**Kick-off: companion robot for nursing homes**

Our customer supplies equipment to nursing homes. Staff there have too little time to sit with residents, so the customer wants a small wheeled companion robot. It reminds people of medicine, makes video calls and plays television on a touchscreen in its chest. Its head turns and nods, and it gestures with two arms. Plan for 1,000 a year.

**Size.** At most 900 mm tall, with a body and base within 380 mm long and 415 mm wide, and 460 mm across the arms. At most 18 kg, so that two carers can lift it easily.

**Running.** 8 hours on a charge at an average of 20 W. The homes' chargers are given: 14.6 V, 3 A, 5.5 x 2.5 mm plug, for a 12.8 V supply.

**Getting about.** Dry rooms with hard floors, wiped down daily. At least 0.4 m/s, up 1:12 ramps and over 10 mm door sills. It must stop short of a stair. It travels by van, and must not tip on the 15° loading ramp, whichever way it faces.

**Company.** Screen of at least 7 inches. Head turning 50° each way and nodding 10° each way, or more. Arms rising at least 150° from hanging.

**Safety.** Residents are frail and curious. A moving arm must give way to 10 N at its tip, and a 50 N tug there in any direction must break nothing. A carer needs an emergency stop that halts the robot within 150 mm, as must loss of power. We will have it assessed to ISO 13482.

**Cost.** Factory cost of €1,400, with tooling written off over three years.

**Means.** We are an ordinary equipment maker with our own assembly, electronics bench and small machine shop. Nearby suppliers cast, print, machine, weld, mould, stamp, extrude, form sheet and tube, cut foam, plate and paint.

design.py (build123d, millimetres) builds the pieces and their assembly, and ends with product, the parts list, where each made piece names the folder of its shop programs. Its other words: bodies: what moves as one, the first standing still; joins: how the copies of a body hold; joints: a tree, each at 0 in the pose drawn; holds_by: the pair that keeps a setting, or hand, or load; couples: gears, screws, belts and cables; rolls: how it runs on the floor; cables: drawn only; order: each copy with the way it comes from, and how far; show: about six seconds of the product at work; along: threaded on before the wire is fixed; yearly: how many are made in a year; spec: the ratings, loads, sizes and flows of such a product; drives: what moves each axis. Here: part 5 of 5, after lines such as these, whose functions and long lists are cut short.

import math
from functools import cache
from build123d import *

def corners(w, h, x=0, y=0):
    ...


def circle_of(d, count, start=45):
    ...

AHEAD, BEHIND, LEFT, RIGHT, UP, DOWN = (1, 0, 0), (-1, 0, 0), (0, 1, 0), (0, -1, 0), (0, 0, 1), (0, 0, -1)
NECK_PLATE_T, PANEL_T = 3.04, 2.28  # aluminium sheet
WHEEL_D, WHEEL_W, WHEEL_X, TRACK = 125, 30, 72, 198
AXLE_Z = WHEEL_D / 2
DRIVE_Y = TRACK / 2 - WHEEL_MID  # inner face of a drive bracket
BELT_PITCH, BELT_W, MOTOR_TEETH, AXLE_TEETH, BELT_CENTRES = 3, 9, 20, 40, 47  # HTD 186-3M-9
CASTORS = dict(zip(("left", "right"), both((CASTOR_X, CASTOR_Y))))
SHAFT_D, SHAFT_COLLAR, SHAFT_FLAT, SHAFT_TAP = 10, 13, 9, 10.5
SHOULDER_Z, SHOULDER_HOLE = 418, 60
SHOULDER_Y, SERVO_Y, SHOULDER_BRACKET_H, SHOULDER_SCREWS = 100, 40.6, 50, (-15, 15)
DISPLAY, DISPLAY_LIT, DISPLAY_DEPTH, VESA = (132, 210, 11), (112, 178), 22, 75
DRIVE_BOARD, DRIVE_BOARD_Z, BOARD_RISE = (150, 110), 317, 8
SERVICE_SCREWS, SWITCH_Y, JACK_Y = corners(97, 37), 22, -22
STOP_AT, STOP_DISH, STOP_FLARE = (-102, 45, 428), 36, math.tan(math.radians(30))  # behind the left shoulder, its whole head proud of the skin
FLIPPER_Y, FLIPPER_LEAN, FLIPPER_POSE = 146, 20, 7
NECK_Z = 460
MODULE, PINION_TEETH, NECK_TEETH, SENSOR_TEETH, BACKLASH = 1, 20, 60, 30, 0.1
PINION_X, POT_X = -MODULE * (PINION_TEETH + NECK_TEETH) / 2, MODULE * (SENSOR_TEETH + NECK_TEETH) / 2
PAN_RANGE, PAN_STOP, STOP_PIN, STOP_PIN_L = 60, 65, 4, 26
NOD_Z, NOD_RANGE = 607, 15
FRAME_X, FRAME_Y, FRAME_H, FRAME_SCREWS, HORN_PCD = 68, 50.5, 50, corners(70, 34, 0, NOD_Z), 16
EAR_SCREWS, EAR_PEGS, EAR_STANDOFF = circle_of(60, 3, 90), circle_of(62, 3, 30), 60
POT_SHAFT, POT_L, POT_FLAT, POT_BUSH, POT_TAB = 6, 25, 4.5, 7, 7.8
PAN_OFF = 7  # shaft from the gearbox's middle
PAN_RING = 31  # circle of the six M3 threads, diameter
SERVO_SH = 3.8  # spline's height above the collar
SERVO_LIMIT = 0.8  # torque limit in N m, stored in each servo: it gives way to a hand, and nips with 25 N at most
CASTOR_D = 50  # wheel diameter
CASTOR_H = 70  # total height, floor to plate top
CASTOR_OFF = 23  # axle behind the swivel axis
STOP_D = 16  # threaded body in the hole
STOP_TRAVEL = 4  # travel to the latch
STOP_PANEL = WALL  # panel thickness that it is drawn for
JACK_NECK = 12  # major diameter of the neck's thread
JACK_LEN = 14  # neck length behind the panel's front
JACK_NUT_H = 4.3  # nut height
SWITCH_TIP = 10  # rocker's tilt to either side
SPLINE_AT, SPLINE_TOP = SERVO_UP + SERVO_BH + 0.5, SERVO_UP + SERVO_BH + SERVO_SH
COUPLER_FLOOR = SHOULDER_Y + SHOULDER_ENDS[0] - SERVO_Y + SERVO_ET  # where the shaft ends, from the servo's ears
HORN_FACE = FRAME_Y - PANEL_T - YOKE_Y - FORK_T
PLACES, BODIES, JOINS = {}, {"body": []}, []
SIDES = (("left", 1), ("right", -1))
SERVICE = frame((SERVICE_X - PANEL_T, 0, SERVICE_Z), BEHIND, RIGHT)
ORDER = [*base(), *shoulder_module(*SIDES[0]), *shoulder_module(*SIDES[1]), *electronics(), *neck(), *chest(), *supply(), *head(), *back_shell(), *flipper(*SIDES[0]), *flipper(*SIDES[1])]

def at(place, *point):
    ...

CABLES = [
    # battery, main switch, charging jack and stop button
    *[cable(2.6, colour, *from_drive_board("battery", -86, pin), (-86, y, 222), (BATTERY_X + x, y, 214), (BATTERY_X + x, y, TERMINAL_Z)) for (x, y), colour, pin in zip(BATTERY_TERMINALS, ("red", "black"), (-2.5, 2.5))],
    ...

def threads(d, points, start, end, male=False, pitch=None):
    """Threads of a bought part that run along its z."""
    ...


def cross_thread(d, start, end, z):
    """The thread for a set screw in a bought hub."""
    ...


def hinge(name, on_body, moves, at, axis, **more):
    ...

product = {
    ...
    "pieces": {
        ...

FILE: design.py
        "Gear circlip": {"bought": "shaft circlip DIN 471 28 x 1.5, groove 26.6 x 1.6", "material": "spring steel", "finish": "blackened spring steel", "grams": 2.7},
        "Battery": {"bought": "LiFePO4 battery 12.8 V 15 Ah with built-in protection board and its thermistor, 20 A, 151 x 98 x 95", "material": "abs", "finish": "black plastic", "grams": 2000},
        "Range sensor": {"bought": "time-of-flight range sensor, 8 x 8 zones over 45 x 45 degrees, I2C with settable address, 5 V 0.2 W", "material": "abs", "finish": "black plastic", "grams": 2},
        "Step sensor": {"bought": "infrared step sensor, 40 to 500 mm, two lenses 14 apart, 100 Hz, I2C with settable address, 5 V 0.1 W", "material": "abs", "finish": "black plastic", "grams": 2},
        "Servo": {"bought": "serial bus servo, standard case, 60 g, steel gears, 300 deg, 2 N m, with torque limit and load feedback", "material": "pa6, glass-filled", "finish": "black plastic", "grams": 58.8},
        "Servo output": {"bought": "serial bus servo, standard case, 60 g, steel gears, 300 deg, 2 N m, with torque limit and load feedback", "material": "brass", "finish": "brass", "grams": 1.2, "threads": threads(3, [(0, 0)], SPLINE_TOP, SPLINE_TOP - SERVO_SH - 1)},
        "Servo coupler": {"bought": "servo shaft coupler, 25-tooth spline to 10 mm bore", "material": "aluminium", "finish": "aluminium", "grams": 8, "threads": cross_thread(4, SHAFT_D / 2, 9, COUPLER_FLOOR + 5)},
        "Servo horn": {"bought": "servo disc horn 22 mm, 25-tooth spline, 4 x M3", "material": "aluminium", "finish": "aluminium", "grams": 3, "threads": threads(3, circle_of(HORN_PCD, 4), HORN_FACE, HORN_FACE - 3)},
        "Pan motor": {"bought": "gear motor 37 mm, 12 V, 35 rpm, 0.7 N m, encoder", "material": "steel", "finish": "zinc steel", "grams": 175, "threads": threads(3, [(x, y - PAN_OFF) for x, y in circle_of(PAN_RING, 6, 30)], 0, -3)},
        "Pan motor shaft": {"bought": "gear motor 37 mm, 12 V, 35 rpm, 0.7 N m, encoder", "material": "steel", "finish": "steel", "grams": 7},
        "Potentiometer": {"bought": "position potentiometer 16 mm, 10k linear, 300 degrees, 6 mm D shaft", "material": "zinc steel", "finish": "zinc steel", "grams": 6.5, "threads": threads(POT_BUSH, [(0, 0)], 1, 7, True, 0.75)},
        "Potentiometer shaft": {"bought": "position potentiometer 16 mm, 10k linear, 300 degrees, 6 mm D shaft", "material": "aluminium", "finish": "aluminium", "grams": 1.6},
        "Potentiometer nut": {"bought": "position potentiometer 16 mm, 10k linear, 300 degrees, 6 mm D shaft", "material": "nickel brass", "finish": "nickel", "grams": 0.8, "threads": threads(POT_BUSH, [(0, 0)], NECK_PLATE_T, NECK_PLATE_T + 2.5, False, 0.75)},
        "Stop pin": {"bought": "hardened dowel pin ISO 8734, 4 m6 x 26", "material": "bearing steel 100Cr6, hardened", "finish": "steel", "grams": 2.6},
        "Push-on ring": {"bought": "push-on retaining clip for a 6 mm shaft", "material": "spring steel", "finish": "blackened spring steel", "grams": 0.4},
        "Peg socket": {"bought": "push-in rubber socket for a 3 mm peg, 5 mm hole, 2 mm panel", "material": "rubber", "finish": "black rubber", "grams": 0.1},
        "Cable saddle": {"bought": "self-adhesive wire saddle 10 x 32", "material": "pa6", "finish": "white plastic", "grams": 1.2},
        "Cross pin": {"bought": "spring pin ISO 8752, 3 x 24", "material": "spring steel", "finish": "blackened spring steel", "grams": 0.8},
        "Washer M3": {"bought": "ISO7089 M3"},
        "Washer M4": {"bought": "ISO7089 M4"},
        "Lock nut M4": {"bought": "ISO10511 M4"},
        "Lock nut M5": {"bought": "ISO7040 M5"},
        "Flange screw M3x6": {"bought": "flanged button screw M3 x 6, ISO 7380-2, with thread-locking patch", "material": "alloy steel 10.9", "finish": "blackened steel", "grams": 0.6, "threads": threads(3, [(0, 0)], 0, -6, True)},
        "End screw": {"bought": "socket cap screw M4 x 12, ISO 4762, with nylon patch DIN 267-28", "material": "alloy steel 12.9", "finish": "blackened steel", "grams": 2, "threads": threads(4, [(0, 0)], 0, -12, True)},  # goes in dry
        "Nod bush": {"bought": "flanged plain bush 6 x 8 x 4, flange 12, plastic", "material": "filled pa6 with solid lubricant", "finish": "dark grey plastic", "grams": 0.22},
        "Display": {"bought": "touch display 8.4 inch in a 9.7 inch glass, 5 V 4 W, VESA 75", "material": "abs", "finish": "white plastic", "grams": 380, "threads": threads(4, corners(VESA, VESA), -DISPLAY_DEPTH, 8 - DISPLAY_DEPTH)},
        "Display glass": {"bought": "touch display 8.4 inch in a 9.7 inch glass, 5 V 4 W, VESA 75", "material": "glass", "finish": "#0d1117 plastic", "grams": 50},
        "Computer": {"bought": "single-board computer 85 x 56, quad core, Wi-Fi, sound in and out, with heat sink, 5 V 6 W", "material": "FR4", "finish": "green", "grams": 60},
        "Camera": {"bought": "USB camera module 32 x 32, 5 V 1 W", "material": "FR4", "finish": "black plastic", "grams": 12},
        "Ultrasonic sensor": {"bought": "ultrasonic range sensor, I2C, 5 V 0.1 W", "material": "FR4", "finish": "black plastic", "grams": 4},
        "Microphone": {"bought": "miniature electret microphone, 4 x 3 mm, with leads", "material": "aluminium", "finish": "black", "grams": 0.1},
        "Loudspeaker": {"bought": "full-range loudspeaker, 50 mm, 8 ohm, 2 W", "material": "zinc steel", "finish": "black", "grams": 36},
        "Antenna lamp": {"bought": "LED 3"},
        "Lamp socket": {"bought": "snap-in panel socket, keyed, 2 ways, pitch 2.5, 3 A", "material": "pa6", "finish": "white plastic", "grams": 0.7},
        "Speaker socket": {"bought": "snap-in panel socket, keyed, 3 ways, pitch 2.5, 3 A", "material": "pa6", "finish": "black plastic", "grams": 0.9},
        "Stop button": {"bought": "emergency stop button 16 mm, 30 mm head, twist release, 1 NC + 1 NO", "material": "pa6", "finish": "black plastic", "grams": 5, "threads": threads(STOP_D, [(0, 0)], -9.5, -0.5, True, 1)},
        "Stop button head": {"bought": "emergency stop button 16 mm, 30 mm head, twist release, 1 NC + 1 NO", "material": "pa6", "finish": "red plastic", "grams": 6},
        "Stop button nut": {"bought": "emergency stop button 16 mm, 30 mm head, twist release, 1 NC + 1 NO", "material": "pa6", "finish": "grey plastic", "grams": 1.5, "threads": threads(STOP_D, [(0, 0)], -STOP_PANEL - 3.9, -STOP_PANEL, False, 1)},
        "Stop button contacts": {"bought": "emergency stop button 16 mm, 30 mm head, twist release, 1 NC + 1 NO", "material": "pa6", "finish": "grey plastic", "grams": 5},
        "Main switch": {"bought": "snap-in main switch, round rocker 20 mm, for a 2.3 mm panel, 20 A at 14 V DC", "material": "pa6", "finish": "black plastic", "grams": 4.1},
        "Main switch rocker": {"bought": "snap-in main switch, round rocker 20 mm, for a 2.3 mm panel, 20 A at 14 V DC", "material": "pc", "finish": "black plastic", "grams": 1.6},
        "Charging jack": {"bought": "DC barrel socket, panel 5.5 x 2.5, M12, 24 V 5 A", "material": "pa6, glass-filled", "finish": "black plastic", "grams": 2, "threads": threads(JACK_NECK, [(0, 0)], -JACK_LEN, 0, True, 1)},
        "Charging jack contacts": {"bought": "DC barrel socket, panel 5.5 x 2.5, M12, 24 V 5 A", "material": "brass, nickel-plated", "finish": "nickel", "grams": 0.55},
        "Charging jack nut": {"bought": "DC barrel socket, panel 5.5 x 2.5, M12, 24 V 5 A", "material": "brass, nickel-plated", "finish": "nickel", "grams": 2, "threads": threads(JACK_NECK, [(0, 0)], -PANEL_T - JACK_NUT_H, -PANEL_T, False, 1)},
        "Insert M4": {"bought": "INSERT M4x8"},
        "Clinch nut M4": {"bought": "CLINCH M4"},
        "Clinch nut M3": {"bought": "CLINCH M3"},
        "Clinch standoff": {"bought": "STANDOFF M2.5x8"},
        "Standoff M3x8": {"bought": "hexagon standoff M3 x 8, male-female, 5.5 across flats, brass", "material": "brass", "finish": "brass", "grams": 1.8, "threads": threads(3, [(0, 0)], 0, -6, True) + threads(3, [(0, 0)], BOARD_RISE, BOARD_RISE - 6)},
        "Standoff M3x60": {"bought": "hexagon standoff M3 x 60, male-female, 5.5 across flats, brass", "material": "brass", "finish": "brass", "grams": 13, "threads": threads(3, [(0, 0)], 0, -6, True) + threads(3, [(0, 0)], EAR_STANDOFF, EAR_STANDOFF - 6)},
        "Screw M3x5": {"bought": "ISO7380 M3x5"},
        "Screw M3x6": {"bought": "ISO7380 M3x6"},
        "Screw M3x8": {"bought": "ISO7380 M3x8"},
        "Screw M3x10": {"bought": "ISO7380 M3x10"},
        "Screw M3x16": {"bought": "ISO7380 M3x16"},
        "Screw M4x6": {"bought": "ISO7380 M4x6"},
        "Screw M4x8": {"bought": "ISO7380 M4x8"},
        "Screw M4x10": {"bought": "ISO7380 M4x10"},
        "Screw M4x12": {"bought": "ISO7380 M4x12"},
        "Screw M6x25": {"bought": "ISO7380 M6x25"},
        "Cap screw M2.5x6": {"bought": "ISO4762 M2.5x6"},
        "Cap screw M4x10": {"bought": "ISO4762 M4x10"},
        "Cap screw M4x16": {"bought": "ISO4762 M4x16"},
        "Cap screw M4x30": {"bought": "ISO4762 M4x30"},
        "Tapping screw 2.2x6.5": {"bought": "TAPPING 2.2x6.5"},
        "Tapping screw 2.9x9.5": {"bought": "TAPPING 2.9x9.5"},
        "Set screw M3x5": {"bought": "ISO4026 M3x5"},
        "Set screw M4x5": {"bought": "ISO4026 M4x5"},
        "Set screw M5x8": {"bought": "ISO4026 M5x8"},
    },
    "bodies": BODIES,
    "joins": JOINS,  # screws through ABS or into its inserts go in dry; other screws in metal that have no patch or lock nut go in with medium thread locker, which is not listed
    "joints": [
        *[hinge(f"{name} wheel", "body", f"{name} wheel", (WHEEL_X, side * TRACK / 2, AXLE_Z), LEFT) for name, side in SIDES],
        *[hinge(f"{name} wheel motor", "body", f"{name} wheel motor", (WHEEL_X + side * BELT_CENTRES, side * DRIVE_Y, AXLE_Z), LEFT) for name, side in SIDES],
        *[hinge(f"{name} swivel", "body", f"{name} fork", (x, y, CASTOR_H), UP) for name, (x, y) in CASTORS.items()],
        *[hinge(f"{name} roller", f"{name} fork", f"{name} roller", (x - CASTOR_OFF, y, CASTOR_D / 2), LEFT) for name, (x, y) in CASTORS.items()],
        *[hinge(f"{name} flipper", "body", f"{name} flipper", (0, side * SHOULDER_Y, SHOULDER_Z), RIGHT, range=[FLIPPER_POSE - 30, FLIPPER_POSE + 180]) for name, side in SIDES],
        hinge("head pan", "body", "neck", (0, 0, NECK_Z), UP, range=[-PAN_RANGE, PAN_RANGE]),
        hinge("pan motor", "body", "pan motor", (PINION_X, 0, NECK_Z), UP),
        hinge("pan sensor", "body", "pan sensor", (POT_X, 0, NECK_Z), UP),
        hinge("head nod", "neck", "head", (0, 0, NOD_Z), LEFT, range=[-NOD_RANGE, NOD_RANGE]),
        hinge("main switch", "body", "rocker", at(SERVICE, SWITCH_Y, 0, 0), LEFT, range=[0, 2 * SWITCH_TIP], holds_by=["Main switch-1", "Main switch rocker-1"]),
        {"name": "stop button", "type": "slide", "on": "body", "moves": "mushroom", "at": list(STOP_AT), "axis": AHEAD, "range": [0, STOP_TRAVEL],
         "holds_by": ["Stop button-1", "Stop button head-1"]},
    ],
    "couples": [
        *[{"follows": f"{name} wheel motor", "drive": f"{name} wheel", "between": [f"Motor pulley-{k}", f"Axle pulley-{k}"], "belt": f"Belt-{k}"} for k, (name, _) in enumerate(SIDES, 1)],
        {"follows": "pan motor", "drive": "head pan", "ratio": -NECK_TEETH / PINION_TEETH, "between": ["Pinion-1", "Neck gear-1"]},
        {"follows": "pan sensor", "drive": "head pan", "ratio": -NECK_TEETH / SENSOR_TEETH, "between": ["Sensor gear-1", "Neck gear-1"]},
    ],
    "drives": [
        *[{"joint": f"{name} wheel", "by": [f"Wheel gearbox-{k}", f"Wheel motor shaft-{k}"], "rated": 1.7, "peak": 3, "speed": 460} for k, (name, _) in enumerate(SIDES, 1)],
        *[{"joint": f"{name} flipper", "by": [f"Servo-{k}", f"Servo output-{k}"], "rated": 0.8, "peak": SERVO_LIMIT, "speed": 180} for k, (name, _) in enumerate(SIDES, 1)],
        {"joint": "head pan", "by": ["Pan motor-1", "Pan motor shaft-1"], "rated": 1.8, "peak": 2.5, "speed": 60},
        {"joint": "head nod", "by": ["Servo-3", "Servo output-3"], "rated": 0.8, "peak": SERVO_LIMIT, "speed": 40},
    ],
    "rolls": {"along": AHEAD, "wheels": [["left wheel", "Tyre-1"], ["right wheel", "Tyre-2"], *[[f"{name} roller", f"Castor wheel-{k}"] for k, name in enumerate(CASTORS, 1)]]},
    # Rails, all on the drive board:
    #   +12V    battery, 12.8 V 15 Ah, through a 15 A fuse and the 20 A main switch: 13 A with every drive stalled; a diode behind the fuse blows it if the battery is reversed;
    #           the charging jack feeds it 14.6 V 3 A through a diode
    #   VM      +12V through the 16 A stop relay, which closes once a resistor has charged VM; the stop button cuts its coil and so every motor and servo, and so does
    #           the jack's switch tag when a plug is in, live or dead. As a second way to stop, the controller reads both and the charger's voltage, turns bridges and
    #           servos off, and sees by VM whether the relay has opened
    #   +6VL    from VM, 5 A: left flipper's servo and nod servo, 2.2 A each at their peak
    #   +6VR    from VM, 5 A: right flipper's servo, 2.2 A at its peak
    #   +5V     from +12V, 5 A: computer 1.2 A, display 0.8 A, camera 0.2 A, head board 0.8 A, controller, encoders and sensors 0.5 A
    # Drivers and inputs, each reached from the socket of its name:
    #   wheel motors         a MOSFET bridge each on VM, which brakes by shorting the motor; the controller holds it to 3.5 A by a shunt and its amplifier (1 V an ampere); two cores AWG 20 and four AWG 26 on a Micro-Fit plug
    #   wheel braking        two relays fall with the stop relay, and whenever the supply is lost: the first lays 3.3 ohm across each wheel motor, which stops the robot
    #                        without lifting its castors; 0.4 s later the second shorts the motors
    #   pan motor            DRV8871 on VM, limited to 0.64 A, which gives the peak torque; six cores with the encoder; potentiometer to an analogue input, three cores on a PH plug, which no servo socket takes
    #   servos               one serial bus, which reports angle and load; flat three-core leads, the nod servo's up the neck
    #   sensor board         +5V, I2C and a line that switches its supply, five cores; its multiplexer gives eight branches their own pull-ups and fuse, four cores each:
    #                        each toe's step sensor, the nose's, each front range sensor, the sonar, and on each side heel, tail and rear range sensor in a chain
    #   computer             +5V (AWG 22) and the serial line on a Micro-Fit plug; from it go display, camera (USB), microphones and sound
    #   head board           +5V and two lamp signals up the neck; it drives both loudspeakers, the eyes and the antenna lamps
    "cables": CABLES,  # a lead of several cores is one cable, without its plug; those of the rear shell have 250 mm more slack and the loudspeakers' 80
    "order": ORDER,
    "show": [
        {"move": {"roll": 300}, "seconds": 1.5},
        {"move": {"head pan": -50, "right flipper": 170}, "light": True, "seconds": 1.1},
        {"move": {"head pan": 35, "right flipper": 60, "left flipper": 170, "head nod": -12}, "seconds": 1.5},
        {"move": {"head pan": 0, "right flipper": 180, "left flipper": 180, "head nod": 12}, "seconds": 1},
        {"move": {"right flipper": 0, "left flipper": 0, "head nod": 0}, "seconds": 1.2},
    ],
    "spec": {"size": [None, None, 800], "grams": 15000, "volts": 12.8, "watts": 20, "run_hours": 8},
}
